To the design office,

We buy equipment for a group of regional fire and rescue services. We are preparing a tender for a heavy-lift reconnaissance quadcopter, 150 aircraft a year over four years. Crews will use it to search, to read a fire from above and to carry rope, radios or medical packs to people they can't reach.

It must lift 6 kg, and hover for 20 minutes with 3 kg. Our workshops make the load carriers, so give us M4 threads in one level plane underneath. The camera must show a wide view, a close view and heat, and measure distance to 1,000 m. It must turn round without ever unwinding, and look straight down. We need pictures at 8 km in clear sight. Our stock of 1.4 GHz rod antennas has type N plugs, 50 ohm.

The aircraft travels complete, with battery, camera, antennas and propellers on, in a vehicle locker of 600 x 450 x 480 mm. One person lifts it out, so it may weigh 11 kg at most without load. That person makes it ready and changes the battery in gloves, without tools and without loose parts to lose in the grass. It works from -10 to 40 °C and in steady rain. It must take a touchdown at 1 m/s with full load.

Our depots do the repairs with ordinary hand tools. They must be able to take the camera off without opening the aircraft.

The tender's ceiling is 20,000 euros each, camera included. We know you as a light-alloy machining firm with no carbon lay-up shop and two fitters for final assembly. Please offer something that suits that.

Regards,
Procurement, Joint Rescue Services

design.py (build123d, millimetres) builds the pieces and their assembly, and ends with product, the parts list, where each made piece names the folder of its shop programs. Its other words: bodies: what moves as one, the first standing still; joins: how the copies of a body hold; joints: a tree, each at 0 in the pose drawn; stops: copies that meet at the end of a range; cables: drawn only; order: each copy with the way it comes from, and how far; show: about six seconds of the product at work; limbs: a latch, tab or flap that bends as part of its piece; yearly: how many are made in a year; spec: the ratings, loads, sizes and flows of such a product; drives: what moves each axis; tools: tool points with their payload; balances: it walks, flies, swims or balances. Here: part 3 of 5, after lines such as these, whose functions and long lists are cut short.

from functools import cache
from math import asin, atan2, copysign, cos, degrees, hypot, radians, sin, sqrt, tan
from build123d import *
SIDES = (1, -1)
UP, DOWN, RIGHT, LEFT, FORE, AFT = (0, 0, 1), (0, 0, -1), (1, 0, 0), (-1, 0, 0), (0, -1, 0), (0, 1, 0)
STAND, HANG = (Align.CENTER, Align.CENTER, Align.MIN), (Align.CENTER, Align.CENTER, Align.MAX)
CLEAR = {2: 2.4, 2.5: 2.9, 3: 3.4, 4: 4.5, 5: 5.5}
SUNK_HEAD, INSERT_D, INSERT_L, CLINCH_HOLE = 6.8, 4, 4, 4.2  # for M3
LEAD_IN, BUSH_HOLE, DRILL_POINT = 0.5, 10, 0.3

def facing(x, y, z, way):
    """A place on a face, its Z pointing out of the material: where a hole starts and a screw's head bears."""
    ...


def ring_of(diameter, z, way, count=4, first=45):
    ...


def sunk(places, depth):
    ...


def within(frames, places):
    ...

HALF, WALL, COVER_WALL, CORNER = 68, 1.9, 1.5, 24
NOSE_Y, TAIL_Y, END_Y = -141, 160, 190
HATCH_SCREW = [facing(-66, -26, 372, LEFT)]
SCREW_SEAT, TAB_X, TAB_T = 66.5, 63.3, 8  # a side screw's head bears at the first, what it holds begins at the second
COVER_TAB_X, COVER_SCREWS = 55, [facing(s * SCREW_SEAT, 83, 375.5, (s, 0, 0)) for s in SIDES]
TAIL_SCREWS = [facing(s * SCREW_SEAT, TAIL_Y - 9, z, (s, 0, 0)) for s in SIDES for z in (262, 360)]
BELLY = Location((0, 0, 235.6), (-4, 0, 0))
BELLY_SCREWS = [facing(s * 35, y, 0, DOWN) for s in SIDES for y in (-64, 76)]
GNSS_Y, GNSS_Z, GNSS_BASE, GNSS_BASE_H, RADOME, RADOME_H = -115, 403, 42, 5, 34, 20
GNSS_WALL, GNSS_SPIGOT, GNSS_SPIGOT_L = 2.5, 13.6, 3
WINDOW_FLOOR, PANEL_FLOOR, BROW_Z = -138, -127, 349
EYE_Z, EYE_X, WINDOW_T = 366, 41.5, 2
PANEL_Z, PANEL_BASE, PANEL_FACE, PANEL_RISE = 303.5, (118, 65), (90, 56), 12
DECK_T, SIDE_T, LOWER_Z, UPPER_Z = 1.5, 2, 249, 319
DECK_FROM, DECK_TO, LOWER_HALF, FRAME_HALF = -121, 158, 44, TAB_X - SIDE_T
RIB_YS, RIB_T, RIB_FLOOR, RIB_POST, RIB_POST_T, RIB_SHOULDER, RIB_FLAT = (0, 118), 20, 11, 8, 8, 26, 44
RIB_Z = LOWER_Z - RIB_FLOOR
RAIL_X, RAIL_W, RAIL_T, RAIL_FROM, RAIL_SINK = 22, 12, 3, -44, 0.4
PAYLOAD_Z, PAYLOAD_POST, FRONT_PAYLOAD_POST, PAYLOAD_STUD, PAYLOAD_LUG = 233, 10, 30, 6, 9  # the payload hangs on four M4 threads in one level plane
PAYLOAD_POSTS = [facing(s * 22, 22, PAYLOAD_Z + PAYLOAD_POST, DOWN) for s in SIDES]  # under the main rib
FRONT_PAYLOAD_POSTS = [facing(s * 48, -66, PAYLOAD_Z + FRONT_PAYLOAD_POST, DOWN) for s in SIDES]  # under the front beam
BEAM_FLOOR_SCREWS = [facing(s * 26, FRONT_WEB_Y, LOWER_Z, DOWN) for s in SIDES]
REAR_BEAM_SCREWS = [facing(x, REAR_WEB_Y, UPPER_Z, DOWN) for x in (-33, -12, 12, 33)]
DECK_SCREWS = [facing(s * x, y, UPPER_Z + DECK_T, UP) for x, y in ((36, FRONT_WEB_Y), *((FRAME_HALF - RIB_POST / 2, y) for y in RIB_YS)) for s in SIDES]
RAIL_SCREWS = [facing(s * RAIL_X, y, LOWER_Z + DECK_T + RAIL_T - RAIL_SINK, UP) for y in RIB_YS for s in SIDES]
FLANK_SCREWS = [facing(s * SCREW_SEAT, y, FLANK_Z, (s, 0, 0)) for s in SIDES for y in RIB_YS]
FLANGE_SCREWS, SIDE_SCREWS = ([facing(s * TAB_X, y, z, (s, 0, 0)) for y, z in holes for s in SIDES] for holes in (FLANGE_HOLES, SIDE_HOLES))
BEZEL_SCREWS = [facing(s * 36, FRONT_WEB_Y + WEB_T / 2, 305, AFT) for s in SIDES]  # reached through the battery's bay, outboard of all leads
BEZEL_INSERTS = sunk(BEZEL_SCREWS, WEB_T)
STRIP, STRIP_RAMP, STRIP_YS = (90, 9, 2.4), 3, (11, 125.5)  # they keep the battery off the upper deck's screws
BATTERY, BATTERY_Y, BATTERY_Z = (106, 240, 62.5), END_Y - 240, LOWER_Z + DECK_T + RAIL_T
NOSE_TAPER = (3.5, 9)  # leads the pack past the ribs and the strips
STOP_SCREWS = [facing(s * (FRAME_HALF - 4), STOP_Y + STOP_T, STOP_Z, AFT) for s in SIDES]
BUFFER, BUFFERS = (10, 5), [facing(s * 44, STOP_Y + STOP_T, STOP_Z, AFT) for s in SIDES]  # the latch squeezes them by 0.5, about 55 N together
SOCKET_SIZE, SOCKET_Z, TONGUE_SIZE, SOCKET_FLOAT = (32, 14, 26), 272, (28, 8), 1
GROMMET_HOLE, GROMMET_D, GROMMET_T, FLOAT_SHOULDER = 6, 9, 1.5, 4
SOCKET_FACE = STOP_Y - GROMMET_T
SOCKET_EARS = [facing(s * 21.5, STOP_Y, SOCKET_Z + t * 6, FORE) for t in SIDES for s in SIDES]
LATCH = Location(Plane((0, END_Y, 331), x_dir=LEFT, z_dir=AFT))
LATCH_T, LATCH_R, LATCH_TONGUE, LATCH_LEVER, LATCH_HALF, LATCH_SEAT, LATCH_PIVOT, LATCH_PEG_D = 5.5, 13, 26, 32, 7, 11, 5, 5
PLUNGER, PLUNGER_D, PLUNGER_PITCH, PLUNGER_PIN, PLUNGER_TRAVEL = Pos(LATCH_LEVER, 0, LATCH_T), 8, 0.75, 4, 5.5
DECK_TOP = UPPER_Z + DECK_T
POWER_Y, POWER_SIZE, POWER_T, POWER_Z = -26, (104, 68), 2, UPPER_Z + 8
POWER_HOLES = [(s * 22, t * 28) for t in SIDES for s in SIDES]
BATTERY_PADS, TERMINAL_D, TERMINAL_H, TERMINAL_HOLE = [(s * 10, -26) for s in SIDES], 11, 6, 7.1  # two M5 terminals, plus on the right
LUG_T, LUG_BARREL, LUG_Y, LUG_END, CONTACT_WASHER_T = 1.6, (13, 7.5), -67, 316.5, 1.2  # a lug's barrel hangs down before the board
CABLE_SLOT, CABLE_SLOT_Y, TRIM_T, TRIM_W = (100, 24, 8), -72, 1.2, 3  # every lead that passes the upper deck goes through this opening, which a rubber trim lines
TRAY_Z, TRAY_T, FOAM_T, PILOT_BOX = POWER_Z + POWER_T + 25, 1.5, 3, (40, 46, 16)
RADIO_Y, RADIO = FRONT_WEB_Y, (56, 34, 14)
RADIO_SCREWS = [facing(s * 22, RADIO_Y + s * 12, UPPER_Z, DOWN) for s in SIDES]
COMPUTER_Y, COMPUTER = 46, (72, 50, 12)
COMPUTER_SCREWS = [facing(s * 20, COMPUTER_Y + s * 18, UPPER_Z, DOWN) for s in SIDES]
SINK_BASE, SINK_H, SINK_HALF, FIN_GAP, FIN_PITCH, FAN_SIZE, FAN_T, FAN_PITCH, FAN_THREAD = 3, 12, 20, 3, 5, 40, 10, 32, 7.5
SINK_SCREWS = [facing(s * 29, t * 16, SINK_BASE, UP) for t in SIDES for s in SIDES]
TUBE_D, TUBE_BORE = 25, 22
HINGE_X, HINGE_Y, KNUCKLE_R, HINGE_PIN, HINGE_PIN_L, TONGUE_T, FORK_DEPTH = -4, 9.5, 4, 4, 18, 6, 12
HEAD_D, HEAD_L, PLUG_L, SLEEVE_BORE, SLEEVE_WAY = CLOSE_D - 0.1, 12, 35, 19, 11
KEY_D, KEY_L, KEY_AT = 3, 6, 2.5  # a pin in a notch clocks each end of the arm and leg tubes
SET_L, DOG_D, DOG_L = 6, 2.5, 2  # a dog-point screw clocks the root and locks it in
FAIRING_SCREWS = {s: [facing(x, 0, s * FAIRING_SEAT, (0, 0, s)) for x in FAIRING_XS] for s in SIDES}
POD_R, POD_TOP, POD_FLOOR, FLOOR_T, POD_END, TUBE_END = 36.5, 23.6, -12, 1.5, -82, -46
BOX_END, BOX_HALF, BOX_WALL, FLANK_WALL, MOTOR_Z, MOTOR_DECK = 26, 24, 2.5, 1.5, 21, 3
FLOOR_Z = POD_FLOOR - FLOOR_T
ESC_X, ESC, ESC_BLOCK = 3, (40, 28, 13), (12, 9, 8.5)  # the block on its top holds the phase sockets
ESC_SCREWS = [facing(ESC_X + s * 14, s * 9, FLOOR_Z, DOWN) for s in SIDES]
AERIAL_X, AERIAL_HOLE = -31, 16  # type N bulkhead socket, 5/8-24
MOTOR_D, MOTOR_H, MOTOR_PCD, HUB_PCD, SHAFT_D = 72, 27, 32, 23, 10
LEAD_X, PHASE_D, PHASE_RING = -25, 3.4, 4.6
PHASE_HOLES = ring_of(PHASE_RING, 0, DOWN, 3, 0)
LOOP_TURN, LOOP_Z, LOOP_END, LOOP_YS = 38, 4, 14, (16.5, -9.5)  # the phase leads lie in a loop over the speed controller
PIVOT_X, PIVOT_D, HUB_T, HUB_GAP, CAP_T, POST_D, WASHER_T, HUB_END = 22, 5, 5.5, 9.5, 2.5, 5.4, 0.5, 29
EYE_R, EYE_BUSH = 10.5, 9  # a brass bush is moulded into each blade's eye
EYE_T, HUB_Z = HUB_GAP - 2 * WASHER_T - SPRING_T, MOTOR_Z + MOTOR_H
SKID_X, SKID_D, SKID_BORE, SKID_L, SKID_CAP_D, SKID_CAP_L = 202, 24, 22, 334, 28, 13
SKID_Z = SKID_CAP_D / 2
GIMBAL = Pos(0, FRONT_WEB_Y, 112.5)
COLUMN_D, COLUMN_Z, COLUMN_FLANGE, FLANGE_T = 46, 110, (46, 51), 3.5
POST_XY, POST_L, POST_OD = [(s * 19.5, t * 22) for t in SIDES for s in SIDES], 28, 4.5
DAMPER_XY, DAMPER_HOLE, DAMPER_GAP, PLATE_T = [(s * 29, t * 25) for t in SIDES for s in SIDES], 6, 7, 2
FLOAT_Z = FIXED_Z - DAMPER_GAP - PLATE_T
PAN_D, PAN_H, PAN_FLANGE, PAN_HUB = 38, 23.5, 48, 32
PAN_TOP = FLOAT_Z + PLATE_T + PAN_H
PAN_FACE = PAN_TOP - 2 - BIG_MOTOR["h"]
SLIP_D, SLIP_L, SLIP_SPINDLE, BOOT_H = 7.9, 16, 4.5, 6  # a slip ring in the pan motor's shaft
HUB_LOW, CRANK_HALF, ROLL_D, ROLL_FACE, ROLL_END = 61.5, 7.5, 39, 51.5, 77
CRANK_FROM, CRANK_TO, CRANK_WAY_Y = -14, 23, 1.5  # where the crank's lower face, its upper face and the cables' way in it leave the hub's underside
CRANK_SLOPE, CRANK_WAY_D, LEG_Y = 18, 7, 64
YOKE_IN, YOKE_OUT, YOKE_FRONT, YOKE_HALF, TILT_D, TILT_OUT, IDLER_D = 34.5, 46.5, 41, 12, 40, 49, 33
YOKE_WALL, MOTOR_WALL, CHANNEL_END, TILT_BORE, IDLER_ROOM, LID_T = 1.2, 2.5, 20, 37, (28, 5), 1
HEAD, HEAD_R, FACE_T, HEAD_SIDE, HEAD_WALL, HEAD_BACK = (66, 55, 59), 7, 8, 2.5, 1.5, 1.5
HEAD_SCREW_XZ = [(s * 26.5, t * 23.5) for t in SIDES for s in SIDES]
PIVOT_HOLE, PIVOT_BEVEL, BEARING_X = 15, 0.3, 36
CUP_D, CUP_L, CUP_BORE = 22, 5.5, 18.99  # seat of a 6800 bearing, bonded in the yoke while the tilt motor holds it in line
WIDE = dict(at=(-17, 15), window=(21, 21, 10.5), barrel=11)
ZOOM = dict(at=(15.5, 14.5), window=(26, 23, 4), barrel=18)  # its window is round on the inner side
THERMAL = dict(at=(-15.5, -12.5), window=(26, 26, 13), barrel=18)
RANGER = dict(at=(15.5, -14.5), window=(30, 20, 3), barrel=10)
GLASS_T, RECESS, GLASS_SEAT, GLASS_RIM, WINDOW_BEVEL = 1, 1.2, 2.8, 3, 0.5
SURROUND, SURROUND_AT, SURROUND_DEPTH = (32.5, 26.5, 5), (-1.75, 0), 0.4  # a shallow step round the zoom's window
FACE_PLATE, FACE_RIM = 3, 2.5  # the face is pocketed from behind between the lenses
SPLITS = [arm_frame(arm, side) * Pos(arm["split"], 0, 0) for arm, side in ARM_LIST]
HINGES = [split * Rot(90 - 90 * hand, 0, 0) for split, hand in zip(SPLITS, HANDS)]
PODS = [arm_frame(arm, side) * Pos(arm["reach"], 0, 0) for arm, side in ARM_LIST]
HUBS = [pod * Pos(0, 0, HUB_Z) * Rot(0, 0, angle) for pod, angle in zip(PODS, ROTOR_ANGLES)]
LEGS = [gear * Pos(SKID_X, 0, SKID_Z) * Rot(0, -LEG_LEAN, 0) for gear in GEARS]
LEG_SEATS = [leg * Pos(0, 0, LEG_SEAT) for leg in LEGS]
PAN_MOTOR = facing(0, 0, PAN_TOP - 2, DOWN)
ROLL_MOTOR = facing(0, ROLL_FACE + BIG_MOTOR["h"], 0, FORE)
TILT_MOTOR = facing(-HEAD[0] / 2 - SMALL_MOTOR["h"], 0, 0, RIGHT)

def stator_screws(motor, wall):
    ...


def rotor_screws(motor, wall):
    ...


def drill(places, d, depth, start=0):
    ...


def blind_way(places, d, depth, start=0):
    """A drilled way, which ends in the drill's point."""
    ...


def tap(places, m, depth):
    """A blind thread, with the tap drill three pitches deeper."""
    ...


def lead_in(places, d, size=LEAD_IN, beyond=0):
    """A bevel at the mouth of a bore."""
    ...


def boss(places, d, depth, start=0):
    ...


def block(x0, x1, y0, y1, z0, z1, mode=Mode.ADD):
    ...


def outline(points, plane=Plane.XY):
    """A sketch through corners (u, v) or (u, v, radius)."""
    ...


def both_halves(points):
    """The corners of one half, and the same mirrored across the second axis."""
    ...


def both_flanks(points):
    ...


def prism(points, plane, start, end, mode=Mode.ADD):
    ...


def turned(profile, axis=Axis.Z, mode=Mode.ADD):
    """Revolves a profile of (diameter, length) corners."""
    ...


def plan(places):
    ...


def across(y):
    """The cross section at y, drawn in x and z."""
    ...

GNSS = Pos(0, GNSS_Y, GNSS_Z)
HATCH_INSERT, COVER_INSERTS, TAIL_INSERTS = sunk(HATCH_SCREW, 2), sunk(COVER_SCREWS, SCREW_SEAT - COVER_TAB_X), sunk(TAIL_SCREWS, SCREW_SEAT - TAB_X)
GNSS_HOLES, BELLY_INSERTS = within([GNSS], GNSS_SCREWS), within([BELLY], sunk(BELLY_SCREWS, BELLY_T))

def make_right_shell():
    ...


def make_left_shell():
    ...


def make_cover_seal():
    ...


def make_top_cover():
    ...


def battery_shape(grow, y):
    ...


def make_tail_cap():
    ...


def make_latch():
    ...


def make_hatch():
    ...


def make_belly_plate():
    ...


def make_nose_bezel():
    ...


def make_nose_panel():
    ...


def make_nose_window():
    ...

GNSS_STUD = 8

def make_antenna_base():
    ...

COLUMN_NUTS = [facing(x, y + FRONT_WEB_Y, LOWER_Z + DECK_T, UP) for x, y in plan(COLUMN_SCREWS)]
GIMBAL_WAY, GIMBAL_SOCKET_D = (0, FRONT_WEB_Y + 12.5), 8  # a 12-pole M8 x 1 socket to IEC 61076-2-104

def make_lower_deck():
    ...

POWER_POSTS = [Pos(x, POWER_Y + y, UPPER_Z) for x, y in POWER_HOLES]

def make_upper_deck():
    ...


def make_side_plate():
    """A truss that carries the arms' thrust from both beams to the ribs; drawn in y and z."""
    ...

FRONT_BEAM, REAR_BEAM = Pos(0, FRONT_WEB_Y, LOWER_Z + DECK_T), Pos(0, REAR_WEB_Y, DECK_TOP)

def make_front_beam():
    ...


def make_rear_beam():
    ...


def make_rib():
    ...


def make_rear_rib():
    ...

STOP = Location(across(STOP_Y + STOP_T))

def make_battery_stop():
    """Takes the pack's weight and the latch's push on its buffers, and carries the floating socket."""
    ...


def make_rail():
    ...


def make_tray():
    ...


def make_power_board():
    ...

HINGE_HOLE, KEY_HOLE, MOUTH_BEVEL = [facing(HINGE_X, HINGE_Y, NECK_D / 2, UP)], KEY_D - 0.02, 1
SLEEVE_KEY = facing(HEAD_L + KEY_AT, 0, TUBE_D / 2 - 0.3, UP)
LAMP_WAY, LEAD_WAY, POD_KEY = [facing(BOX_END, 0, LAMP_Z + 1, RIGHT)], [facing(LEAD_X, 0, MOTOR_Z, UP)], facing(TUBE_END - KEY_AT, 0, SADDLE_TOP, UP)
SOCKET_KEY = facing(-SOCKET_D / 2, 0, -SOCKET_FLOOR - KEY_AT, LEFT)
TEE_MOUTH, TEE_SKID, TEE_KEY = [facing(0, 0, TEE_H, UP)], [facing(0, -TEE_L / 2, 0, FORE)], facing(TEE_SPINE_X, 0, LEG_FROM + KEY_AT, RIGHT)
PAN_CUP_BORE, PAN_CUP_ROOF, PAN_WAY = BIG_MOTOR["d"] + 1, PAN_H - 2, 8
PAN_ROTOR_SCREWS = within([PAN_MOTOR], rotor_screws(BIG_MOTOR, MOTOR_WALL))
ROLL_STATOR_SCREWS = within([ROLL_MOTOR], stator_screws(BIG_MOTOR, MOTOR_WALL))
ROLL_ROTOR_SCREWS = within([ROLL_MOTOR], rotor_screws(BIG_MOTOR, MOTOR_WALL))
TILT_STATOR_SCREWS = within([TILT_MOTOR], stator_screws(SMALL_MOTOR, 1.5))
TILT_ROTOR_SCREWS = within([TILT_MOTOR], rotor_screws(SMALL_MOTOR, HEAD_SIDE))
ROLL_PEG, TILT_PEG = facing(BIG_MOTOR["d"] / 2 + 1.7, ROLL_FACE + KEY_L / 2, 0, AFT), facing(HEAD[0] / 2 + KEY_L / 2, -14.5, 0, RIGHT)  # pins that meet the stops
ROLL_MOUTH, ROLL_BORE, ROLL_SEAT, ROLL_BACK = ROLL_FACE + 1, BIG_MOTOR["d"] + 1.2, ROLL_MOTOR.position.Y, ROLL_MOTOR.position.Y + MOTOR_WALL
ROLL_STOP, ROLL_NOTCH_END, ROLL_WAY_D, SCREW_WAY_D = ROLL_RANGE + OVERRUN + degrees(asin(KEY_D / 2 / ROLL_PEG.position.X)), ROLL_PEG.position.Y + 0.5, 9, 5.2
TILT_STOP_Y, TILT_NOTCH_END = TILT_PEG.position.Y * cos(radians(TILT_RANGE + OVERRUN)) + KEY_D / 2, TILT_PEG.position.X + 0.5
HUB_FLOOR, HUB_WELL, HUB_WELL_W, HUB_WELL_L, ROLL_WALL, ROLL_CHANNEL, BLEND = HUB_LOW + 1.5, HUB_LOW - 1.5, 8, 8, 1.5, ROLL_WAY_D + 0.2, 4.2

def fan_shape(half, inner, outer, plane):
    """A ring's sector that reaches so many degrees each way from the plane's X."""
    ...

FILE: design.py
def crank_z(y, start=CRANK_WAY_Y):
    """The height of the way in the crank, or of one of the crank's faces."""
    return HUB_LOW - (y - start) * tan(radians(CRANK_SLOPE))


CRANK = [(CRANK_FROM, HUB_LOW), (LEG_Y, crank_z(LEG_Y, CRANK_FROM), 6.2), (LEG_Y, 0), (ROLL_END, 0), (ROLL_END, crank_z(ROLL_END, CRANK_TO)), (CRANK_TO, HUB_LOW)]
CRANK_TOP = crank_z(ROLL_END, CRANK_TO)
CRANK_WAY, CRANK_WAY_L = [facing(0, ROLL_END, crank_z(ROLL_END), (0, cos(radians(CRANK_SLOPE)), -sin(radians(CRANK_SLOPE))))], 79
CRANK_LINER_FROM, CRANK_LINER_L, ROLL_LINER_L = 6.5, 64, 18  # nylon tubes keep the cables off the metal, in the crank and through the roll motor's shaft


def hub_room():
    """The hub is hollow between the bosses of the pan motor's screws."""
    with BuildSketch() as room:
        Circle(PAN_HUB / 2 - 1.4)
        with Locations(*plan(PAN_ROTOR_SCREWS)):
            Circle(SCREW_WAY_D / 2 + 1.2, mode=Mode.SUBTRACT)
        fillet(room.vertices().filter_by(lambda v: abs(v.X * v.Y) > 1 and hypot(v.X, v.Y) > PAN_HUB / 2 - 1.5), 2.7)
    return room.sketch


def roll_back():
    """The roll housing and the crank's leg, seen from behind."""
    with BuildSketch() as back:
        Circle(ROLL_D / 2)
        add(outline(both_halves([(CRANK_HALF, 0), (CRANK_HALF, CRANK_TOP, 0.5)])))
        fillet(back.vertices().filter_by(lambda v: 5 < v.Y < ROLL_D / 2), BLEND)
    return back.sketch


def roll_rooms():
    """Behind the roll motor's seat: the cables' channel between two ribs, and each side of it a pocket for the motor's screws."""
    with BuildSketch() as rooms:
        Circle(ROLL_D / 2 - ROLL_WALL)
        Rectangle(ROLL_CHANNEL + 2 * ROLL_WALL, ROLL_D, mode=Mode.SUBTRACT)
        fillet(rooms.vertices().filter_by(lambda v: abs(v.Y) > 1), 2.2)
        add(outline(both_halves([(ROLL_CHANNEL / 2, ROLL_WALL - ROLL_D / 2, 3.2), (ROLL_CHANNEL / 2, CRANK_TOP - ROLL_WALL, 3.2)])))
    return rooms.sketch


def roll_web():
    """The crank spreads into the roll housing."""
    with BuildSketch() as web:
        add(outline(both_halves([(ROLL_D / 2, 0), (ROLL_D / 2 - 3.5, 29, 10), (CRANK_HALF, crank_z(LEG_Y, CRANK_FROM) + 1, BLEND), (CRANK_HALF, CRANK_TOP)])))
        Circle(ROLL_D / 2)
    return web.sketch


def make_pan_arm():
    """Milled from the solid. The cables run from the hub down a drilled way in the crank, and under the roll lid to the motor's shaft"""
    with BuildPart() as arm:
        prism(CRANK, Plane.YZ, -CRANK_HALF, CRANK_HALF)
        boss([facing(0, 0, PAN_FACE, UP)], PAN_HUB, PAN_FACE - HUB_LOW)
        boss([facing(0, ROLL_MOUTH, 0, FORE)], ROLL_D, ROLL_END - ROLL_MOUTH)
        extrude(across(LEG_Y) * roll_web(), ROLL_BACK - LEG_Y, dir=AFT)
        extrude(across(ROLL_BACK) * roll_back(), ROLL_END - ROLL_BACK, dir=AFT)
        drill([facing(0, ROLL_MOUTH, 0, FORE)], ROLL_BORE, ROLL_SEAT - ROLL_MOUTH)
        lead_in([facing(0, ROLL_MOUTH, 0, FORE)], ROLL_BORE, PIVOT_BEVEL)
        notch = fan_shape(ROLL_STOP, 15, ROLL_D / 2 + 1, Plane((0, ROLL_MOUTH, 0), x_dir=RIGHT, z_dir=AFT))  # its ends stop the roll
        extrude(notch, ROLL_NOTCH_END - ROLL_MOUTH, mode=Mode.SUBTRACT)
        extrude(across(ROLL_BACK) * roll_rooms(), ROLL_END - ROLL_BACK, dir=AFT, mode=Mode.SUBTRACT)
        drill([facing(0, ROLL_BACK, 0, AFT)], ROLL_WAY_D, MOTOR_WALL)
        extrude(Pos(0, 0, HUB_FLOOR) * hub_room(), PAN_FACE - HUB_FLOOR, dir=UP, mode=Mode.SUBTRACT)
        with BuildSketch(Plane.XY.offset(HUB_WELL)):
            SlotCenterPoint((0, HUB_WELL_L / 2), (0, 0), HUB_WELL_W)
        extrude(amount=HUB_FLOOR - HUB_WELL, mode=Mode.SUBTRACT)
        blind_way(CRANK_WAY, CRANK_WAY_D, CRANK_WAY_L, -2)
        drill(PAN_ROTOR_SCREWS + ROLL_STATOR_SCREWS, CLEAR[2.5], MOTOR_WALL)
        drill(PAN_ROTOR_SCREWS, SCREW_WAY_D, 0, -30)
    return arm.part


def bow_plan(end=0):
    return both_halves([(YOKE_IN, YOKE_FRONT, 6.2), (YOKE_IN, end), (YOKE_OUT, end), (YOKE_OUT, ROLL_FACE, 17)])


def yoke_end(d):
    """A ring at the end of one of the yoke's arms, seen along the tilt axis."""
    with BuildSketch() as end:
        Circle(d / 2)
        add(outline(both_flanks([(0, YOKE_HALF), (CHANNEL_END + 4, YOKE_HALF)])))
        fillet(end.vertices().filter_by(lambda v: abs(v.Y) > 1 and v.X < d / 2), BLEND)
    return end.sketch


CHANNEL = both_halves([(YOKE_IN + YOKE_WALL, YOKE_FRONT + YOKE_WALL, 7.4), (YOKE_IN + YOKE_WALL, CHANNEL_END, 3.2), (YOKE_OUT - YOKE_WALL, CHANNEL_END, 3.2),
                       (YOKE_OUT - YOKE_WALL, ROLL_FACE - MOTOR_WALL, 15.8)])
IDLER, TILT_RING = [facing(YOKE_OUT, 0, 0, RIGHT)], [facing(-YOKE_OUT, 0, 0, LEFT)]
YOKE_WAYS, YOKE_WAY_D, YOKE_WAY_L = [facing(s * (YOKE_OUT - 4.6), CHANNEL_END + 2, -4, (0, cos(radians(40)), -sin(radians(40)))) for s in SIDES], 6.5, 12


def make_yoke():
    """Milled from the solid: a channel, open below, which its lid closes into a box. The cables lie in it"""
    with BuildPart() as yoke:
        prism(bow_plan(), Plane.XY, -YOKE_HALF, YOKE_HALF)
        extrude(Plane.YZ.offset(YOKE_IN) * yoke_end(IDLER_D), YOKE_OUT - YOKE_IN, dir=RIGHT)
        extrude(Plane.YZ.offset(-YOKE_IN) * yoke_end(TILT_D), YOKE_OUT - YOKE_IN, dir=LEFT)
        prism(CHANNEL, Plane.XY, -YOKE_HALF, YOKE_HALF - YOKE_WALL, Mode.SUBTRACT)
        drill(TILT_RING, TILT_BORE, YOKE_OUT - YOKE_IN)
        lead_in(TILT_RING, TILT_BORE, PIVOT_BEVEL)
        drill(IDLER, CUP_D - 2, YOKE_OUT - YOKE_IN)
        drill(IDLER, CUP_D + 0.2, YOKE_OUT - BEARING_X)
        drill(IDLER, *IDLER_ROOM)
        block(YOKE_IN, TILT_NOTCH_END, -IDLER_D, TILT_STOP_Y, -IDLER_D, IDLER_D, Mode.SUBTRACT)  # this step stops the tilt
        blind_way(YOKE_WAYS, YOKE_WAY_D, YOKE_WAY_L, -6)
        drill([facing(0, ROLL_FACE, 0, AFT)], ROLL_WAY_D, MOTOR_WALL)
        drill(ROLL_ROTOR_SCREWS, CLEAR[2.5], MOTOR_WALL)
        drill(ROLL_ROTOR_SCREWS, SCREW_WAY_D, 0, YOKE_FRONT - ROLL_FACE)
        drill([ROLL_PEG], KEY_HOLE, KEY_L)
    return yoke.part


SIDE_LID_D, TILT_SEAT, TILT_LID_X = IDLER_D - 2, TILT_MOTOR.position.X, LID_T + 0.5 - TILT_OUT
TILT_CAP_OUTSIDE = [(TILT_BORE - 0.6, TILT_SEAT), (TILT_BORE - 0.06, TILT_SEAT - 0.3), (TILT_BORE - 0.06, -YOKE_OUT), (TILT_D, -YOKE_OUT), (TILT_D, 1.5 - TILT_OUT), (TILT_D - 3, -TILT_OUT)]
TILT_CAP_INSIDE = [(SIDE_LID_D + 1.8, -TILT_OUT), (SIDE_LID_D + 0.8, 0.5 - TILT_OUT), (SIDE_LID_D + 0.8, TILT_LID_X), (26, TILT_LID_X), (26, TILT_STATOR_SCREWS[0].position.X)]


def make_tilt_cap():
    """It is bonded into the yoke's ring and carries the tilt motor, whose screws lie under a lid in its dish."""
    with BuildPart() as cap:
        turned([(0, TILT_SEAT), *TILT_CAP_OUTSIDE, *TILT_CAP_INSIDE, (0, TILT_CAP_INSIDE[-1][1])], Axis.X)
        drill(TILT_STATOR_SCREWS, CLEAR[2], 2)
    return cap.part


def lid(shape):
    with BuildPart() as plate:
        extrude(shape, LID_T, dir=UP)
    return plate.part


def make_side_lid():
    with BuildPart() as disc:
        Cylinder(SIDE_LID_D / 2, LID_T, align=STAND)
    return disc.part


def make_yoke_lid():
    return lid(outline(bow_plan(CHANNEL_END - YOKE_WALL)))


def make_roll_lid():
    return lid(roll_back())


HEAD_SEAM = FACE_T - HEAD[1] / 2
HEAD_SCREWS = [facing(x, HEAD[1] / 2, z, AFT) for x, z in HEAD_SCREW_XZ]
HEAD_TAPS = [facing(x, HEAD_SEAM, z, AFT) for x, z in HEAD_SCREW_XZ]
HEAD_BEVEL, FACE_BEVEL, FACE_THREAD, LENS_PLAY, PIVOT_SEAT = 1.5, 1, 3.8, 0.1, [facing(HEAD[0] / 2, 0, 0, RIGHT)]
HEAD_ROOM = (HEAD[0] - 2 * HEAD_SIDE, HEAD[2] - 2 * HEAD_WALL)

def make_head_case():
    with BuildPart() as case:
        with BuildSketch(across(HEAD[1] / 2)):
            RectangleRounded(HEAD[0], HEAD[2], HEAD_R)
        extrude(amount=HEAD[1] - FACE_T)
        chamfer(case.edges().group_by(Axis.Y)[-1], HEAD_BEVEL)
        with BuildSketch(across(HEAD[1] / 2 - HEAD_BACK)):
            RectangleRounded(*HEAD_ROOM, 5.2)
        extrude(amount=HEAD[1], mode=Mode.SUBTRACT)
        drill(HEAD_SCREWS, CLEAR[2.5], HEAD_BACK)
        drill(TILT_ROTOR_SCREWS, CLEAR[2], HEAD_SIDE)
        drill(PIVOT_SEAT, PIVOT_HOLE, HEAD_SIDE)
        drill([TILT_PEG], KEY_HOLE, KEY_L)
        lead_in(PIVOT_SEAT, PIVOT_HOLE, PIVOT_BEVEL)
    return case.part


def round_ended(w, h, r):
    return outline([(w / 2, -h / 2, r), (w / 2, h / 2, r), (-w / 2, h / 2, h / 2 - 0.5), (-w / 2, -h / 2, h / 2 - 0.5)])


def window_shape(port, inset, plane):
    w, h, r = port["window"]
    with BuildSketch(plane) as sketch:
        if port is ZOOM:
            add(round_ended(w - 2 * inset, h - 2 * inset, r - inset))
        elif w == 2 * r:
            Circle(r - inset)
        else:
            RectangleRounded(w - 2 * inset, h - 2 * inset, r - inset)
    return sketch.sketch


def port_place(port, y):
    return Location(Plane((port["at"][0], y, port["at"][1]), x_dir=RIGHT, z_dir=FORE))


PORTS = (WIDE, ZOOM, THERMAL, RANGER)


def face_pocket():
    """All but the rim, a boss round each lens and the corner behind it, as far as a cutter of 4 reaches."""
    with BuildSketch() as pocket:
        Rectangle(HEAD[0] - 2 * FACE_RIM, HEAD[2] - 2 * FACE_RIM)
        for port in PORTS:
            with Locations(port["at"]):
                Circle(port["barrel"] / 2 + FACE_RIM, mode=Mode.SUBTRACT)
                Rectangle(*HEAD[::2], align=[Align.MIN if v > 0 else Align.MAX for v in port["at"]], mode=Mode.SUBTRACT)
        offset(amount=-2.2)
        offset(amount=2.2)
    return pocket.sketch


def make_head_face():
    with BuildPart() as face:
        with BuildSketch(across(HEAD_SEAM)):
            RectangleRounded(HEAD[0], HEAD[2], HEAD_R)
        extrude(amount=FACE_T)
        chamfer(face.edges().group_by(Axis.Y)[0], FACE_BEVEL)
        extrude(port_place(ZOOM, -HEAD[1] / 2) * Pos(*SURROUND_AT) * round_ended(*SURROUND), SURROUND_DEPTH, dir=AFT, mode=Mode.SUBTRACT)
        extrude(across(HEAD_SEAM) * face_pocket(), FACE_T - FACE_PLATE, dir=FORE, mode=Mode.SUBTRACT)
        for port in PORTS:
            extrude(window_shape(port, 0, Plane(port_place(port, -HEAD[1] / 2))), RECESS, dir=AFT, mode=Mode.SUBTRACT)
            if port in (WIDE, THERMAL):
                lead_in([port_place(port, -HEAD[1] / 2)], port["window"][0], WINDOW_BEVEL)
            if port is not RANGER:
                drill([port_place(port, -HEAD[1] / 2)], port["barrel"] + GLASS_RIM, GLASS_SEAT)
            drill([port_place(port, -HEAD[1] / 2)], port["barrel"] + LENS_PLAY, FACE_T)
            lead_in([facing(port["at"][0], HEAD_SEAM, port["at"][1], AFT)], port["barrel"] + LENS_PLAY)
        tap(HEAD_TAPS, 2.5, FACE_THREAD)
    return face.part


PIVOT_FROM, PIVOT_TO, PIVOT_WAY = HEAD[0] / 2 - HEAD_SIDE, BEARING_X + 5, 7
PIVOT_OUTSIDE = [(9.4, PIVOT_TO), (9.97, PIVOT_TO - 0.5), (9.97, BEARING_X), (12, BEARING_X), (12, HEAD[0] / 2 + 1), (16.6, HEAD[0] / 2 + 1), (16.6, HEAD[0] / 2),
                 (PIVOT_HOLE - 0.04, HEAD[0] / 2), (PIVOT_HOLE - 0.04, PIVOT_FROM)]


def make_tilt_pivot():
    with BuildPart() as pivot:
        turned([(PIVOT_WAY, PIVOT_TO), *PIVOT_OUTSIDE, (PIVOT_WAY, PIVOT_FROM)], Axis.X)
    return pivot.part


CUP_INSIDE = [(CUP_BORE + 0.6, CUP_L), (CUP_BORE, CUP_L - 0.3), (CUP_BORE, 0)]


def make_bearing_cup():
    with BuildPart() as cup:
        turned([*CUP_INSIDE, (CUP_D, 0), (CUP_D, CUP_L)], Axis.X)
    return cup.part


# ---------------------------------------------------------------- bought parts
def make_tube(d, bore, length, notched=True):
    with BuildPart() as tube:
        turned([(bore, 0), (d, 0), (d, length), (bore, length)])
        if notched:  # across both ends, in line, for the key pins
            with Locations((0, 0, 0), (0, 0, length)):
                Box(d, KEY_D + 0.04, 2 * KEY_AT + KEY_D + 1, mode=Mode.SUBTRACT)
    return tube.part


def tube_length(arm):
    return arm["reach"] + TUBE_END - arm["split"] - HEAD_L


@cache
def make_screw(kind, m, length):
    d, h = {"cap": {2: (3.8, 2), 2.5: (4.5, 2.5), 3: (5.5, 3), 4: (7, 4), 5: (8.5, 5)}, "button": {2.5: (4.7, 1.4), 3: (5.7, 1.65), 4: (7.6, 2.2), 5: (9.5, 2.75)},
            "sunk": {3: (6.7, 0)}, "pan": {2.2: (4.2, 1.8)}}[kind][m]
    head = {"cap": [(m, 0), (d, 0), (d, 0.9 * h), (0.9 * d, h)], "sunk": [(m, -1.86), (d, 0)], "pan": [(m, 0), (d, 0), (d, 0.6 * h), (0.65 * d, h)],
            "button": [(m, 0), (d, 0), (d, 0.15 * h), (0.9 * d, 0.42 * h), (0.68 * d, 0.8 * h), (0.45 * d, h)]}[kind]
    with BuildPart() as screw:
        turned([(0, -length), (0.2 * m if kind == "pan" else 0.76 * m, -length), (m, (0.8 if kind == "pan" else 0.12) * m - length), *head, (0, h)])
        with BuildSketch(Plane.XY.offset(h)):
            RegularPolygon(0.32 * m, 6, major_radius=False)
        extrude(amount=-0.4 * m, mode=Mode.SUBTRACT)
    return screw.part


def make_ring(bore, d, z0, z1):
    with BuildPart() as ring:
        turned([(bore, z0), (d, z0), (d, z1), (bore, z1)])
    return ring.part


def make_eye_bush():
    return make_ring(PIVOT_D + 0.05, EYE_BUSH, -EYE_T / 2, EYE_T / 2)


def make_shoulder_screw(d, length, m, thread, head):
    with BuildPart() as screw:
        turned([(0, -thread), (m, -thread), (m, 0), (d - 0.02, 0), (d - 0.02, length), (head, length), (head, length + 1.8), (head - 1.4, length + 2.5), (0, length + 2.5)])
        with BuildSketch(Plane.XY.offset(length + 2.5)):
            RegularPolygon(1.25, 6, major_radius=False)
        extrude(amount=-1.6, mode=Mode.SUBTRACT)
    return screw.part


def make_set_screw():
    with BuildPart() as screw:
        turned([(0, -SET_L), (DOG_D, -SET_L), (DOG_D, DOG_L - SET_L), (4, DOG_L - SET_L), (4, 0), (0, 0)])
        with BuildSketch():
            RegularPolygon(1, 6, major_radius=False)
        extrude(amount=-2.5, mode=Mode.SUBTRACT)
    return screw.part


def make_lock_nut():
    with BuildPart() as nut:
        with BuildSketch():
            RegularPolygon(3.5, 6, major_radius=False)
        extrude(amount=3.2)
        Cylinder(3.3, 5, align=STAND)
        Hole(2)
    return nut.part


def make_spring_pin():
    with BuildPart() as pin:
        turned([(0.55 * HINGE_PIN, 0), (HINGE_PIN - 0.6, 0), (HINGE_PIN, 1), (HINGE_PIN, HINGE_PIN_L - 1), (HINGE_PIN - 0.6, HINGE_PIN_L), (0.55 * HINGE_PIN, HINGE_PIN_L)])
    return pin.part


def make_edge_trim():
    with BuildPart() as trim:
        for grow, z0, z1, mode in ((TRIM_W - TRIM_T, -0.8, DECK_T + 0.8, Mode.ADD), (0, 0, DECK_T, Mode.ADD), (-TRIM_T, -1, DECK_T + 1, Mode.SUBTRACT)):
            with BuildSketch(Plane.XY.offset(z0)):
                RectangleRounded(CABLE_SLOT[0] + 2 * grow, CABLE_SLOT[1] + 2 * grow, CABLE_SLOT[2] + grow)
            extrude(amount=z1 - z0, mode=mode)
            if grow > 0:
                block(-HALF, HALF, -HALF, HALF, 0, DECK_T, Mode.SUBTRACT)
    return trim.part


def make_terminal():
    with BuildPart() as terminal:
        turned([(5, -POWER_T), (TERMINAL_HOLE - 0.1, -POWER_T), (TERMINAL_HOLE - 0.1, 0), (TERMINAL_D, 0), (TERMINAL_D, TERMINAL_H), (5, TERMINAL_H)])
    return terminal.part


TERMINALS = [Pos(x, POWER_Y + y, POWER_Z + POWER_T) for x, y in BATTERY_PADS]
LUGS = within(TERMINALS, [Pos(0, 0, TERMINAL_H)])


def make_lug():
    ahead, low, half = LUG_Y - LUGS[0].position.Y, LUG_END - LUGS[0].position.Z, TERMINAL_D / 2
    with BuildPart() as lug:
        prism([(half, 0), (ahead + LUG_T / 2, 0, 2), (ahead + LUG_T / 2, -5), (ahead - LUG_T / 2, -5), (ahead - LUG_T / 2, LUG_T, 2 + LUG_T), (half, LUG_T)], Plane.YZ, -half, half)
        with BuildSketch(Plane.XY.offset(-4)):
            with Locations((0, ahead)):
                SlotOverall(*LUG_BARREL)
        extrude(amount=low + 4)
        Hole(2.65)
    return lug.part


SOCKET_NOSE, COUPLING_FROM, ELBOW_Z, ELBOW_L = 11, 6, -18.5, 14  # down from the deck's top


def make_gimbal_socket():
    with BuildPart() as socket:
        with BuildSketch():
            RegularPolygon(5, 6, major_radius=False)
        extrude(amount=2)
        turned([(0, -SOCKET_NOSE), (GIMBAL_SOCKET_D, -SOCKET_NOSE), (GIMBAL_SOCKET_D, 2), (7, 2), (7, 8), (0, 8)])
    return socket.part


def make_gimbal_plug():
    with BuildPart() as plug:
        turned([(GIMBAL_SOCKET_D, -COUPLING_FROM), (10.5, -COUPLING_FROM), (10.5, -14), (8.5, -14), (8.5, ELBOW_Z - 4), (0, ELBOW_Z - 4), (0, -SOCKET_NOSE), (GIMBAL_SOCKET_D, -SOCKET_NOSE)])
        boss([facing(ELBOW_L, 0, ELBOW_Z, RIGHT)], 7, ELBOW_L)
    return plug.part


def make_plunger_body():
    with BuildPart() as body:
        with BuildSketch():
            RegularPolygon(5, 6, major_radius=False)
        extrude(amount=4)
        Cylinder(PLUNGER_D / 2, LATCH_T - 0.5, align=HANG)
        Hole(PLUNGER_PIN / 2 + 0.03)
    return body.part


def make_plunger_pin():
    tip = 0.5 - LATCH_T - 5
    with BuildPart() as pin:
        turned([(0, tip), (PLUNGER_PIN - 0.6, tip), (PLUNGER_PIN, tip + 0.3), (PLUNGER_PIN, 4.3), (15, 4.3), (15, 9), (21, 12), (21, 15), (18, 16.5), (0, 16.5)])
    return pin.part


def make_buffer():
    d, h = BUFFER
    with BuildPart() as buffer:
        Cone(d / 2, 0.39 * d, h, align=STAND)
        fillet(buffer.edges().group_by(Axis.Z)[-1], 1.5)
    return buffer.part


def make_grommet():
    with BuildPart() as grommet:
        turned([(4, 0), (GROMMET_D, 0), (GROMMET_D, GROMMET_T), (GROMMET_HOLE, GROMMET_T), (GROMMET_HOLE, 2 * GROMMET_T), (GROMMET_D, 2 * GROMMET_T), (GROMMET_D, 3 * GROMMET_T), (4, 3 * GROMMET_T)])
    return grommet.part


def make_clinch_nut():
    with BuildPart() as nut:
        turned([(3, -0.9), (CLINCH_HOLE, -0.9), (CLINCH_HOLE, 0), (6.3, 0), (6.3, 1.5), (3, 1.5)])
    return nut.part


def make_standoff(m, length, stud, across_flats=None):
    with BuildPart() as post:
        with BuildSketch():
            RegularPolygon(across_flats / 2, 6, major_radius=False) if across_flats else Circle(POST_OD / 2)
        extrude(amount=length)
        Cylinder(m / 2, stud, align=HANG)
        drill([facing(0, 0, length, UP)], m, 7)
    return post.part


def make_o_ring():
    with BuildPart() as ring:
        Torus(TUBE_D / 2 + 0.75, 0.75)
    return ring.part


def make_dowel(d, length):
    with BuildPart() as pin:
        Cylinder(d / 2, length, align=STAND)
        chamfer(pin.edges().filter_by(GeomType.CIRCLE), 0.4)
    return pin.part


def make_cable_bush():
    """It seals in its hole, and ends short of the motor's base, which would push it out."""
    length, squeezed = MOTOR_DECK - 0.8, BUSH_HOLE + 0.7
    with BuildPart() as bush:
        turned([(0, -length), (BUSH_HOLE - 0.6, -length), (squeezed, 0.6 - length), (squeezed, 0), (BUSH_HOLE + 2, 0), (BUSH_HOLE + 2, 1), (0, 1)])
        drill(PHASE_HOLES, PHASE_D, 4, -4)
    return bush.part


def make_slip_ring_case():
    with BuildPart() as case:
        turned([(0, -SLIP_L), (SLIP_D, -SLIP_L), (SLIP_D, -0.5), (SLIP_SPINDLE + 0.1, -0.5), (SLIP_SPINDLE + 0.1, 2 - SLIP_L), (0, 2 - SLIP_L)])
    return case.part


def make_slip_ring_spindle():
    with BuildPart() as spindle:
        turned([(0, 2.1 - SLIP_L), (SLIP_SPINDLE, 2.1 - SLIP_L), (SLIP_SPINDLE, BOOT_H), (0, BOOT_H)])
    return spindle.part


def make_slip_ring_boot():
    with BuildPart() as boot:
        turned([(SLIP_SPINDLE - 0.2, -1.8), (PAN_WAY + 0.3, -1.8), (PAN_WAY + 0.3, 0), (10, 0), (10, 1), (6.5, 2), (8.5, 3.5), (8.5, 4.5), (6, BOOT_H), (SLIP_SPINDLE - 0.2, BOOT_H)])
    return boot.part


ESC_SUPPLY, ESC_SIGNAL = [facing(-ESC[0] / 2, s * 9, 10, LEFT) for s in SIDES], facing(-ESC[0] / 2, 3.5, 10, LEFT)
ESC_PHASES = [facing(ESC_BLOCK[0] - ESC[0] / 2, LOOP_YS[1] - y, LOOP_Z - POD_FLOOR + x, RIGHT) for x, y in plan(PHASE_HOLES)]
ESC_LAMP = (0, 4)


def make_speed_controller():
    with BuildPart() as controller:
        add(make_module(ESC, ESC_TAPS, 2.5, [ESC_LAMP], (5, 3)))
        with Locations((-ESC[0] / 2, -ESC[1] / 2, ESC[2] - 1)):
            Box(*ESC_BLOCK[:2], ESC_BLOCK[2] + 1, align=Align.MIN)
        drill([*ESC_SUPPLY, *ESC_PHASES, ESC_SIGNAL], 3.5, 3)  # the mouths of its sockets
    return controller.part


def make_skid_cap():
    with BuildPart() as cap:
        Cylinder(SKID_CAP_D / 2, SKID_CAP_L, align=HANG)
        fillet(cap.edges().group_by(Axis.Z)[-1], 3)
        chamfer(cap.edges().group_by(Axis.Z)[0], 1)
        drill([facing(0, 0, -SKID_CAP_L, DOWN)], SKID_D - 0.7, SKID_CAP_L - 3)
        drill([facing(0, 0, 0, UP)], 18, 0.6)
    return cap.part


def make_motor_base():
    with BuildPart() as base:
        turned([(56, 0), (56, 3), (40, 3), (40, 5.5), (24, 5.5), (24, 19), (19, 19), (19, 14), (16, 14), (16, 6), (19, 6), (19, 0)])
        drill(ring_of(MOTOR_PCD, 0, DOWN), 4, 5.5)
        drill(ring_of(-2 * LEAD_X, 0, DOWN, first=0), BUSH_HOLE - 1, 6)  # for the leads, and to drain
    return base.part


def make_motor_stator():
    with BuildPart() as stator:
        with BuildSketch(Plane.XY.offset(6)):
            Circle(18)
            with PolarLocations(24, 24):
                Rectangle(13, 2.6)
            with PolarLocations(30.3, 24):
                Rectangle(1.1, 6.4)
            Circle(12, mode=Mode.SUBTRACT)
        extrude(amount=15)
        drill([facing(0, 0, 21, UP)], 33, 2)
    return stator.part


def make_motor_windings():
    with BuildPart() as coils:
        with BuildSketch(Plane.XY.offset(4.5)):
            with PolarLocations(25, 24):
                Trapezoid(6.6, 9, 84, rotation=90)
        extrude(amount=18)
        turned([(44, 22.5), (47, 22.5), (47, 23.3), (44, 23.3)])  # the phases' links
        add(make_motor_stator(), mode=Mode.SUBTRACT)
    return coils.part


def make_motor_bell():
    with BuildPart() as bell:
        turned([(0, 0.2), (12, 0.2), (12, 1), (SHAFT_D - 0.02, 1), (SHAFT_D - 0.02, 19), (12, 19), (12, 19.6), (31, 19.6), (31, 24), (64, 24), (64, 21), (68, 21), (68, 4.6), (MOTOR_D, 4.6),
                (MOTOR_D, 20.4), (MOTOR_D - 2, 20.8), (MOTOR_D - 2, 23.8), (MOTOR_D - 1, 24), (MOTOR_D - 1, 25.2), (MOTOR_D - 6, MOTOR_H), (SHAFT_D - 0.03, MOTOR_H), (SHAFT_D - 0.03, MOTOR_H + 9), (SHAFT_D - 1, MOTOR_H + 9.5), (0, MOTOR_H + 9.5)])
        with BuildSketch(Plane.XY.offset(21)):  # cooling slots under the top
            with PolarLocations(34, 14):
                Rectangle(8, 11)
        extrude(amount=2.8, mode=Mode.SUBTRACT)
        with BuildSketch(Plane.XY.offset(6)):  # 28 magnets
            with PolarLocations(32.7, 28):
                Rectangle(2.7, 5.6)
        extrude(amount=14.9)
        drill(ring_of(HUB_PCD, MOTOR_H, UP), 3, 7)
    return bell.part


def make_gimbal_base(motor):
    d, h, bore = motor["d"], motor["h"], motor["bore"]
    with BuildPart() as base:
        turned([(bore + 5, 0), (d, 0), (d, 2.6), (bore + 7, 2.6), (bore + 7, h - 3), (bore + 5, h - 3)])
        drill(stator_screws(motor, 0), motor["m"], 2.6)
    return base.part


def make_gimbal_windings(motor):
    d, h, bore = motor["d"], motor["h"], motor["bore"]
    with BuildPart() as coils:
        with BuildSketch(Plane.XY.offset(4)):
            Circle(d / 2 - 2.8)
            with PolarLocations(d / 2 - 4, 12):
                Rectangle(d / 4, 0.8, mode=Mode.SUBTRACT)
            Circle(bore / 2 + 3.5, mode=Mode.SUBTRACT)
        extrude(amount=h - 7.2)
    return coils.part


def make_gimbal_bell(motor):
    d, h, bore = motor["d"], motor["h"], motor["bore"]
    with BuildPart() as bell:
        turned([(bore, 0.2), (bore + 1.98, 0.2), (bore + 1.98, h - 2.7), (d - 5, h - 2.7), (d - 5, 4), (d - 2, 4), (d - 2, 2.9), (d, 2.9), (d, h - 0.5), (d - 1, h), (bore, h)])
        drill(rotor_screws(motor, 0), motor["m"], 2.7)
    return bell.part


def make_damper():
    high = DAMPER_GAP + PLATE_T
    with BuildPart() as damper:
        turned([(3.4, -1.2), (6.4, -1.2), (7.6, 0), (DAMPER_HOLE, 0), (DAMPER_HOLE, PLATE_T), (8.4, PLATE_T), (10.4, PLATE_T + 2), (10.4, high - 2), (8.4, high), (DAMPER_HOLE, high),
                (DAMPER_HOLE, high + PLATE_T), (7.6, high + PLATE_T), (6.4, high + PLATE_T + 1.2), (2.4, high + PLATE_T + 1.2), (2.4, high), (7, high - 2.5), (7, PLATE_T + 2.5), (3.4, PLATE_T)])
    return damper.part


def make_safety_pin():
    with BuildPart() as pin:
        turned([(0, -24), (2, -24), (2.6, -23), (2.6, 0), (7, 0), (7, 0.8), (0, 0.8)])
    return pin.part


def make_aerial_socket():
    with BuildPart() as socket:  # type N, 5/8-24
        turned([(0, 9), (5, 9), (5, 7), (AERIAL_HOLE, 7), (AERIAL_HOLE, -16), (8, -16), (8, -8), (0, -8)])
        with BuildSketch():
            RegularPolygon(9.5, 6, major_radius=False)
        extrude(amount=-6)
    return socket.part


def make_panel_nut(bore):
    with BuildPart() as nut:
        with BuildSketch():
            RegularPolygon(bore / 2 + 1.5, 6, major_radius=False)
        extrude(amount=3)
        Hole(bore / 2)
    return nut.part


def make_slide_strip():
    length, width, high = STRIP
    with BuildPart() as strip:
        prism(both_halves([(width / 2, 0), (width / 2, -0.4), (width / 2 - STRIP_RAMP, -high)]), Plane.YZ, -length / 2, length / 2)
    return strip.part


def make_aerial_plug():
    with BuildPart() as plug:
        turned([(AERIAL_HOLE, -6.5), (24, -6.5), (25, -7), (25, -22.5), (22, -23), (22, -24.5), (10.5, -24.5), (10.5, -34.5), (14.5, -34.5), (14.5, -45), (10, -45), (10, -60), (0, -60), (0, -16), (AERIAL_HOLE, -16)])
    return plug.part


def make_aerial_rod():
    with BuildPart() as rod:
        turned([(0, -60), (10, -60), (10, -48), (14, -48), (15.5, -49), (15.5, -64.5), (12, -65), (12, -67), (15.5, -67.5), (15.5, -82), (18, -90), (18, -110), (15, -224), (13, -227.5), (8, -229.5), (0, -230)])
        for s in SIDES:  # the flats of the knuckle
            prism([(s * 7.2, -80), (s * 7.2, -88), (s * 9.5, -99), (s * 9.5, -80)], Plane.YZ, -10, 10, Mode.SUBTRACT)
        drill([facing(0, -7, -75, FORE), facing(0, 7, -75, AFT)], 4, 0.5, -2)  # the knuckle's rivet
    return rod.part


def make_gnss_antenna():
    with BuildPart() as antenna:
        Cylinder(RADOME / 2, RADOME_H, align=STAND)
        fillet(antenna.edges().group_by(Axis.Z)[-1], 1.5)
        Cylinder(GNSS_STUD / 2, GNSS_BASE_H + GNSS_SPIGOT_L, align=HANG)
    return antenna.part


def make_module(size, taps=(), m=3, ports=(), port=(8, 4)):
    """A cased electronic unit on z = 0, with tapped holes and the mouths of its sockets."""
    with BuildPart() as module:
        with BuildSketch():
            RectangleRounded(size[0], size[1], 2)
        extrude(amount=size[2])
        chamfer(module.edges().group_by(Axis.Z)[-1], 0.6)
        if taps:
            drill(taps, m, 5)
        for x, y in ports:
            with Locations((x, y, size[2])):
                Box(*port, 3, align=HANG, mode=Mode.SUBTRACT)
    return module.part


def make_camera(barrel, nose, body):
    """A lens barrel along +Z on a body behind z = 0."""
    with BuildPart() as camera:
        with BuildSketch():
            RectangleRounded(body[0], body[1], min(body[:2]) / 4)
        extrude(amount=-body[2])
        turned([(0, 0), (barrel, 0), (barrel, nose), (0.84 * barrel, nose), (0.84 * barrel, nose - 0.5), (0.72 * barrel, nose - 0.5), (0.72 * barrel, nose - 1), (0.6 * barrel, nose - 1), (0.6 * barrel, nose - 1.5), (0.4 * barrel, nose - 0.8), (0, nose - 0.5)])
    return camera.part


def make_glass(port):
    with BuildPart() as glass:
        if port is RANGER:
            extrude(window_shape(port, 0.1, Plane.XY), GLASS_T, dir=UP)
        else:
            Cylinder((port["barrel"] + GLASS_RIM) / 2 - 0.1, GLASS_T, align=STAND)
    return glass.part


def make_battery_case():
    with BuildPart() as case:
        loft([battery_shape(-NOSE_TAPER[0], BATTERY_Y), battery_shape(0, BATTERY_Y + NOSE_TAPER[1]), battery_shape(0, END_Y)], ruled=True)
        extrude(battery_shape(-1.5, BATTERY_Y + 10), BATTERY[1] - 12, dir=AFT, mode=Mode.SUBTRACT)
        w, h = (size / 2 + 0.2 for size in TONGUE_SIZE)
        block(-w, w, BATTERY_Y, BATTERY_Y + 9.5, SOCKET_Z - h, SOCKET_Z + h, Mode.SUBTRACT)
        block(-10, 10, BATTERY_Y, BATTERY_Y + 10, SOCKET_Z - 2, SOCKET_Z + 2, Mode.SUBTRACT)  # the contacts' window
        prism(both_halves([(36, END_Y), (32, END_Y + 18, 6)]), Plane.XY, 272, 282)  # handle
        prism(both_halves([(29, END_Y), (27, END_Y + 13, 3)]), Plane.XY, 272, 282, Mode.SUBTRACT)
        boss([facing(36, END_Y + 1, 300, AFT)], 10, 1)  # main switch
    return case.part


def make_battery_cells():
    with BuildPart() as cells:
        for k in range(12):
            prism(both_halves([(48, 0), (49.5, 2.4), (48, 4.8)]), Plane((0, 0, BATTERY_Z + 1.5 + 4.8 * k), x_dir=RIGHT, z_dir=FORE), 8 - END_Y, -BATTERY_Y - 18)
    return cells.part


def make_battery_board():
    with BuildPart() as board:
        block(-44, 44, BATTERY_Y + 10, BATTERY_Y + 12, BATTERY_Z + 1.5, BATTERY_Z + BATTERY[2] - 1.5)
        with Locations(Location(across(BATTERY_Y + 13.5)) * Pos(0, BATTERY_Z + 40)):
            with GridLocations(13, 14, 6, 2):
                Box(10, 11, 3)
    return board.part


def make_battery_socket():
    (width, depth, high), (w, h) = SOCKET_SIZE, TONGUE_SIZE
    with BuildPart() as socket:
        block(-width / 2, width / 2, SOCKET_FACE - depth, SOCKET_FACE, SOCKET_Z - high / 2, SOCKET_Z + high / 2)
        block(-w / 2, w / 2, SOCKET_FACE, BATTERY_Y + 8, SOCKET_Z - h / 2, SOCKET_Z + h / 2)
        chamfer(socket.edges().group_by(Axis.Y)[-1], 1.5)
        block(-27, 27, SOCKET_FACE - GROMMET_T, SOCKET_FACE, SOCKET_Z - 11.5, SOCKET_Z + 11.5)  # the flange, which floats on four grommets
        drill(SOCKET_EARS, GROMMET_HOLE, 0, -5)
    return socket.part


def make_fan():
    with BuildPart() as fan:
        with BuildSketch():
            RectangleRounded(FAN_SIZE, FAN_SIZE, 3.4)
            Circle(18.7, mode=Mode.SUBTRACT)
            with GridLocations(FAN_PITCH, FAN_PITCH, 2, 2):
                Circle(1.75, mode=Mode.SUBTRACT)
        extrude(amount=FAN_T)
        with BuildSketch():
            with PolarLocations(14, 3):
                Rectangle(11, 3)
        extrude(amount=2)
        Cylinder(10.5, FAN_T - 0.5, align=STAND)
        with PolarLocations(14, 7):
            with Locations(Location((0, 0, 6), (35, 0, 0))):
                Box(8, 8, 0.8)
    return fan.part


# ---------------------------------------------------------------- where the copies go
ALONG_X = Rot(0, 90, 0)
FRONT_PODS = PODS[:2]
MOTORS, BELLS = within(PODS, [Pos(0, 0, MOTOR_Z)]), within(HUBS, [Pos(0, 0, -MOTOR_H)])
AERIALS = within(FRONT_PODS, [Pos(AERIAL_X, 0, FLOOR_Z)])
FAIRING_PLACES = within(SPLITS[:2], FAIRING_SCREWS[1] + FAIRING_SCREWS[-1][1:]) + within(SPLITS[2:], FAIRING_SCREWS[-1][1:])
SKID_ENDS = [facing(s * SKID_X, t * (SKID_L / 2 + 3), SKID_Z, (0, t, 0)) for s in SIDES for t in SIDES]
COLUMN = GIMBAL * Pos(0, 0, COLUMN_Z)
PAN_CUP = GIMBAL * Pos(0, 0, FLOAT_Z + PLATE_T)
BIG_MOTORS, TILT = within([GIMBAL], [PAN_MOTOR, ROLL_MOTOR]), GIMBAL * TILT_MOTOR
POSTS = [GIMBAL * facing(x, y, COLUMN_Z, DOWN) for x, y in POST_XY]
LEAD_OUT = Pos(LEAD_X, 0, 0) * Rot(0, 0, LOOP_TURN)
BUSHES = within(PODS, [LEAD_OUT * Pos(0, 0, MOTOR_Z - MOTOR_DECK) * Rot(180, 0, 0)])
GIMBAL_SOCKET = Pos(*GIMBAL_WAY, LOWER_Z + DECK_T)
ELBOW = GIMBAL_SOCKET * Rot(0, 0, -40)
SLIP_RING = GIMBAL * Pos(0, 0, PAN_TOP - 2)
KEY_PINS = sunk(within(HINGES, [SLEEVE_KEY]) + within(PODS, [POD_KEY]) + within(LEG_SEATS, [SOCKET_KEY]) + within(LEGS, [TEE_KEY]) + [GIMBAL * TILT_PEG, GIMBAL * ROLL_PEG], KEY_L)
ARM_TUBES = within(SPLITS, [Pos(HEAD_L, 0, 0) * ALONG_X])
LATCH_NUT = LATCH * facing(0, 0, -LATCH_SEAT, DOWN)
SINK = Pos(0, COMPUTER_Y, DECK_TOP + COMPUTER[2])
TRAY = Pos(0, POWER_Y, TRAY_Z)
TRAY_SCREWS = [TRAY * facing(x, y, TRAY_T, UP) for x, y in POWER_HOLES]
GLASSES = [GIMBAL * port_place(port, (RECESS if port is RANGER else GLASS_SEAT) - HEAD[1] / 2) for port in PORTS]
IMAGERS = [GIMBAL * port_place(port, HEAD_SEAM) for port in PORTS]
BARREL, IMAGER_DEPTHS = FACE_T - GLASS_SEAT - 0.4, (14, 32, 24, 30)


def under(places, at):
    """Screws from below a plate, as the tapped holes of the unit that stands on it at that place."""
    return [facing(x - at[0], y - at[1], 0, DOWN) for x, y in plan(places)]


ESC_TAPS, RADIO_TAPS = under(ESC_SCREWS, (ESC_X, 0)), under(RADIO_SCREWS, (0, RADIO_Y))
COMPUTER_TAPS = under(COMPUTER_SCREWS, (0, COMPUTER_Y)) + [facing(x, y, COMPUTER[2], UP) for x, y in plan(SINK_SCREWS)]


def copies(part, places):
    return [place * part for place in places]


if __name__ == "__main__":
    assembly = Compound(children=[
        make_right_shell(),  # Right shell-1
        make_left_shell(),  # Left shell-1
        make_cover_seal(),  # Cover seal-1
        make_top_cover(),  # Top cover-1
        make_tail_cap(),  # Tail cap-1
        make_nose_bezel(),  # Nose bezel-1
        Location(Plane((0, PANEL_FLOOR, PANEL_Z), x_dir=RIGHT, z_dir=FORE)) * make_nose_panel(),  # Nose panel-1
        Location(Plane((0, WINDOW_FLOOR, EYE_Z), x_dir=RIGHT, z_dir=FORE)) * make_nose_window(),  # Nose window-1
        make_hatch(),  # Hatch-1
        BELLY * make_belly_plate(),  # Belly plate-1
        LATCH * make_latch(),  # Latch-1
        LATCH * Pos(0, 0, LATCH_T + 0.05 - 16) * make_shoulder_screw(LATCH_PIVOT, 16, 4, 8, 8.5),  # Latch screw-1
        LATCH_NUT * make_ring(4.3, 9, 0, 0.8),  # Latch washer-1
        LATCH_NUT * Pos(0, 0, 0.8) * make_lock_nut(),  # Latch nut-1
        LATCH * PLUNGER * make_plunger_body(),  # Plunger body-1
        LATCH * PLUNGER * make_plunger_pin(),  # Plunger pin-1
        GNSS * make_antenna_base(),  # Antenna base-1
        GNSS * Pos(0, 0, GNSS_BASE_H) * make_gnss_antenna(),  # Satellite antenna-1
        *copies(make_ring(3, INSERT_D, -INSERT_L, 0), HATCH_INSERT + BELLY_INSERTS + COVER_INSERTS + TAIL_INSERTS + BEZEL_INSERTS),  # Insert
        *copies(make_screw("button", 3, 12), FLANK_SCREWS),  # Flank screw
        *copies(make_screw("button", 3, 16), COVER_SCREWS),  # Cover screw
        *copies(make_screw("button", 3, 10), TAIL_SCREWS),  # Tail screw
        *copies(make_screw("button", 3, 6), HATCH_SCREW),  # Hatch screw
        *copies(make_screw("button", 3, 6), within([BELLY], BELLY_SCREWS)),  # Belly screw
        *copies(make_screw("button", 3, 6), GNSS_HOLES),  # Base screw

        *copies(make_screw("cap", 3, 12), BEZEL_SCREWS),  # Bezel screw
        # frame
        Pos(0, 0, LOWER_Z) * make_lower_deck(),  # Lower deck-1
        Pos(0, 0, UPPER_Z) * make_upper_deck(),  # Upper deck-1
        FRONT_BEAM * make_front_beam(),  # Front beam-1
        REAR_BEAM * make_rear_beam(),  # Rear beam-1
        Pos(0, RIB_YS[0], RIB_Z) * make_rib(),  # Rib-1
        Pos(0, RIB_YS[1], RIB_Z) * make_rear_rib(),  # Rear rib-1
        *copies(make_standoff(4, PAYLOAD_POST, PAYLOAD_STUD, 7), PAYLOAD_POSTS),  # Payload post
        *copies(make_standoff(4, FRONT_PAYLOAD_POST, PAYLOAD_STUD, 7), FRONT_PAYLOAD_POSTS),  # Front payload post
        Pos(0, CABLE_SLOT_Y, UPPER_Z) * make_edge_trim(),  # Edge trim-1
        *copies(make_rail(), [Pos(s * RAIL_X, 0, LOWER_Z + DECK_T) for s in SIDES]),  # Rail
        *copies(make_side_plate(), [Location(Plane.YZ.offset(x)) for x in (FRAME_HALF, -TAB_X)]),  # Side plate
        *copies(make_screw("button", 3, 8), SIDE_SCREWS),  # Side screw
        *copies(make_screw("button", 4, 8), FLANGE_SCREWS),  # Flange screw
        *copies(make_slide_strip(), [Pos(0, y, UPPER_Z) for y in STRIP_YS]),  # Slide strip
        *copies(make_clinch_nut(), COLUMN_NUTS),  # Clinch nut
        *copies(make_screw("button", 3, 8), BEAM_FLOOR_SCREWS + STOP_SCREWS + REAR_BEAM_SCREWS + DECK_SCREWS),  # Frame screw
        *copies(make_screw("sunk", 3, 12), RAIL_SCREWS),  # Rail screw
        # electrics
        make_battery_case(),  # Battery case-1
        make_battery_cells(),  # Battery cells-1
        make_battery_board(),  # Battery protection-1
        make_battery_socket(),  # Battery socket-1
        STOP * make_battery_stop(),  # Battery stop-1
        *copies(make_buffer(), BUFFERS),  # Buffer
        *copies(make_grommet(), SOCKET_EARS),  # Socket grommet
        *copies(make_shoulder_screw(4, FLOAT_SHOULDER, 3, 3.5, 7), SOCKET_EARS),  # Float screw
        *copies(make_ring(3, CLINCH_HOLE, 0, POWER_Z - UPPER_Z), POWER_POSTS),  # Board standoff
        Pos(0, POWER_Y, POWER_Z) * make_power_board(),  # Power board-1
        *copies(make_terminal(), TERMINALS),  # Battery terminal
        *copies(make_lug(), LUGS),  # Cable lug
        *copies(make_ring(5.3, 11, LUG_T, LUG_T + CONTACT_WASHER_T), LUGS),  # Contact washer
        *copies(make_screw("button", 5, 8), sunk(LUGS, -LUG_T - CONTACT_WASHER_T)),  # Terminal screw
        *copies(make_standoff(3, 25, 6, 5.5), within(POWER_POSTS, [Pos(0, 0, POWER_Z + POWER_T - UPPER_Z)])),  # Tray standoff
        TRAY * make_tray(),  # Tray-1
        *copies(make_screw("button", 3, 6), TRAY_SCREWS + RADIO_SCREWS + COMPUTER_SCREWS),  # Module screw
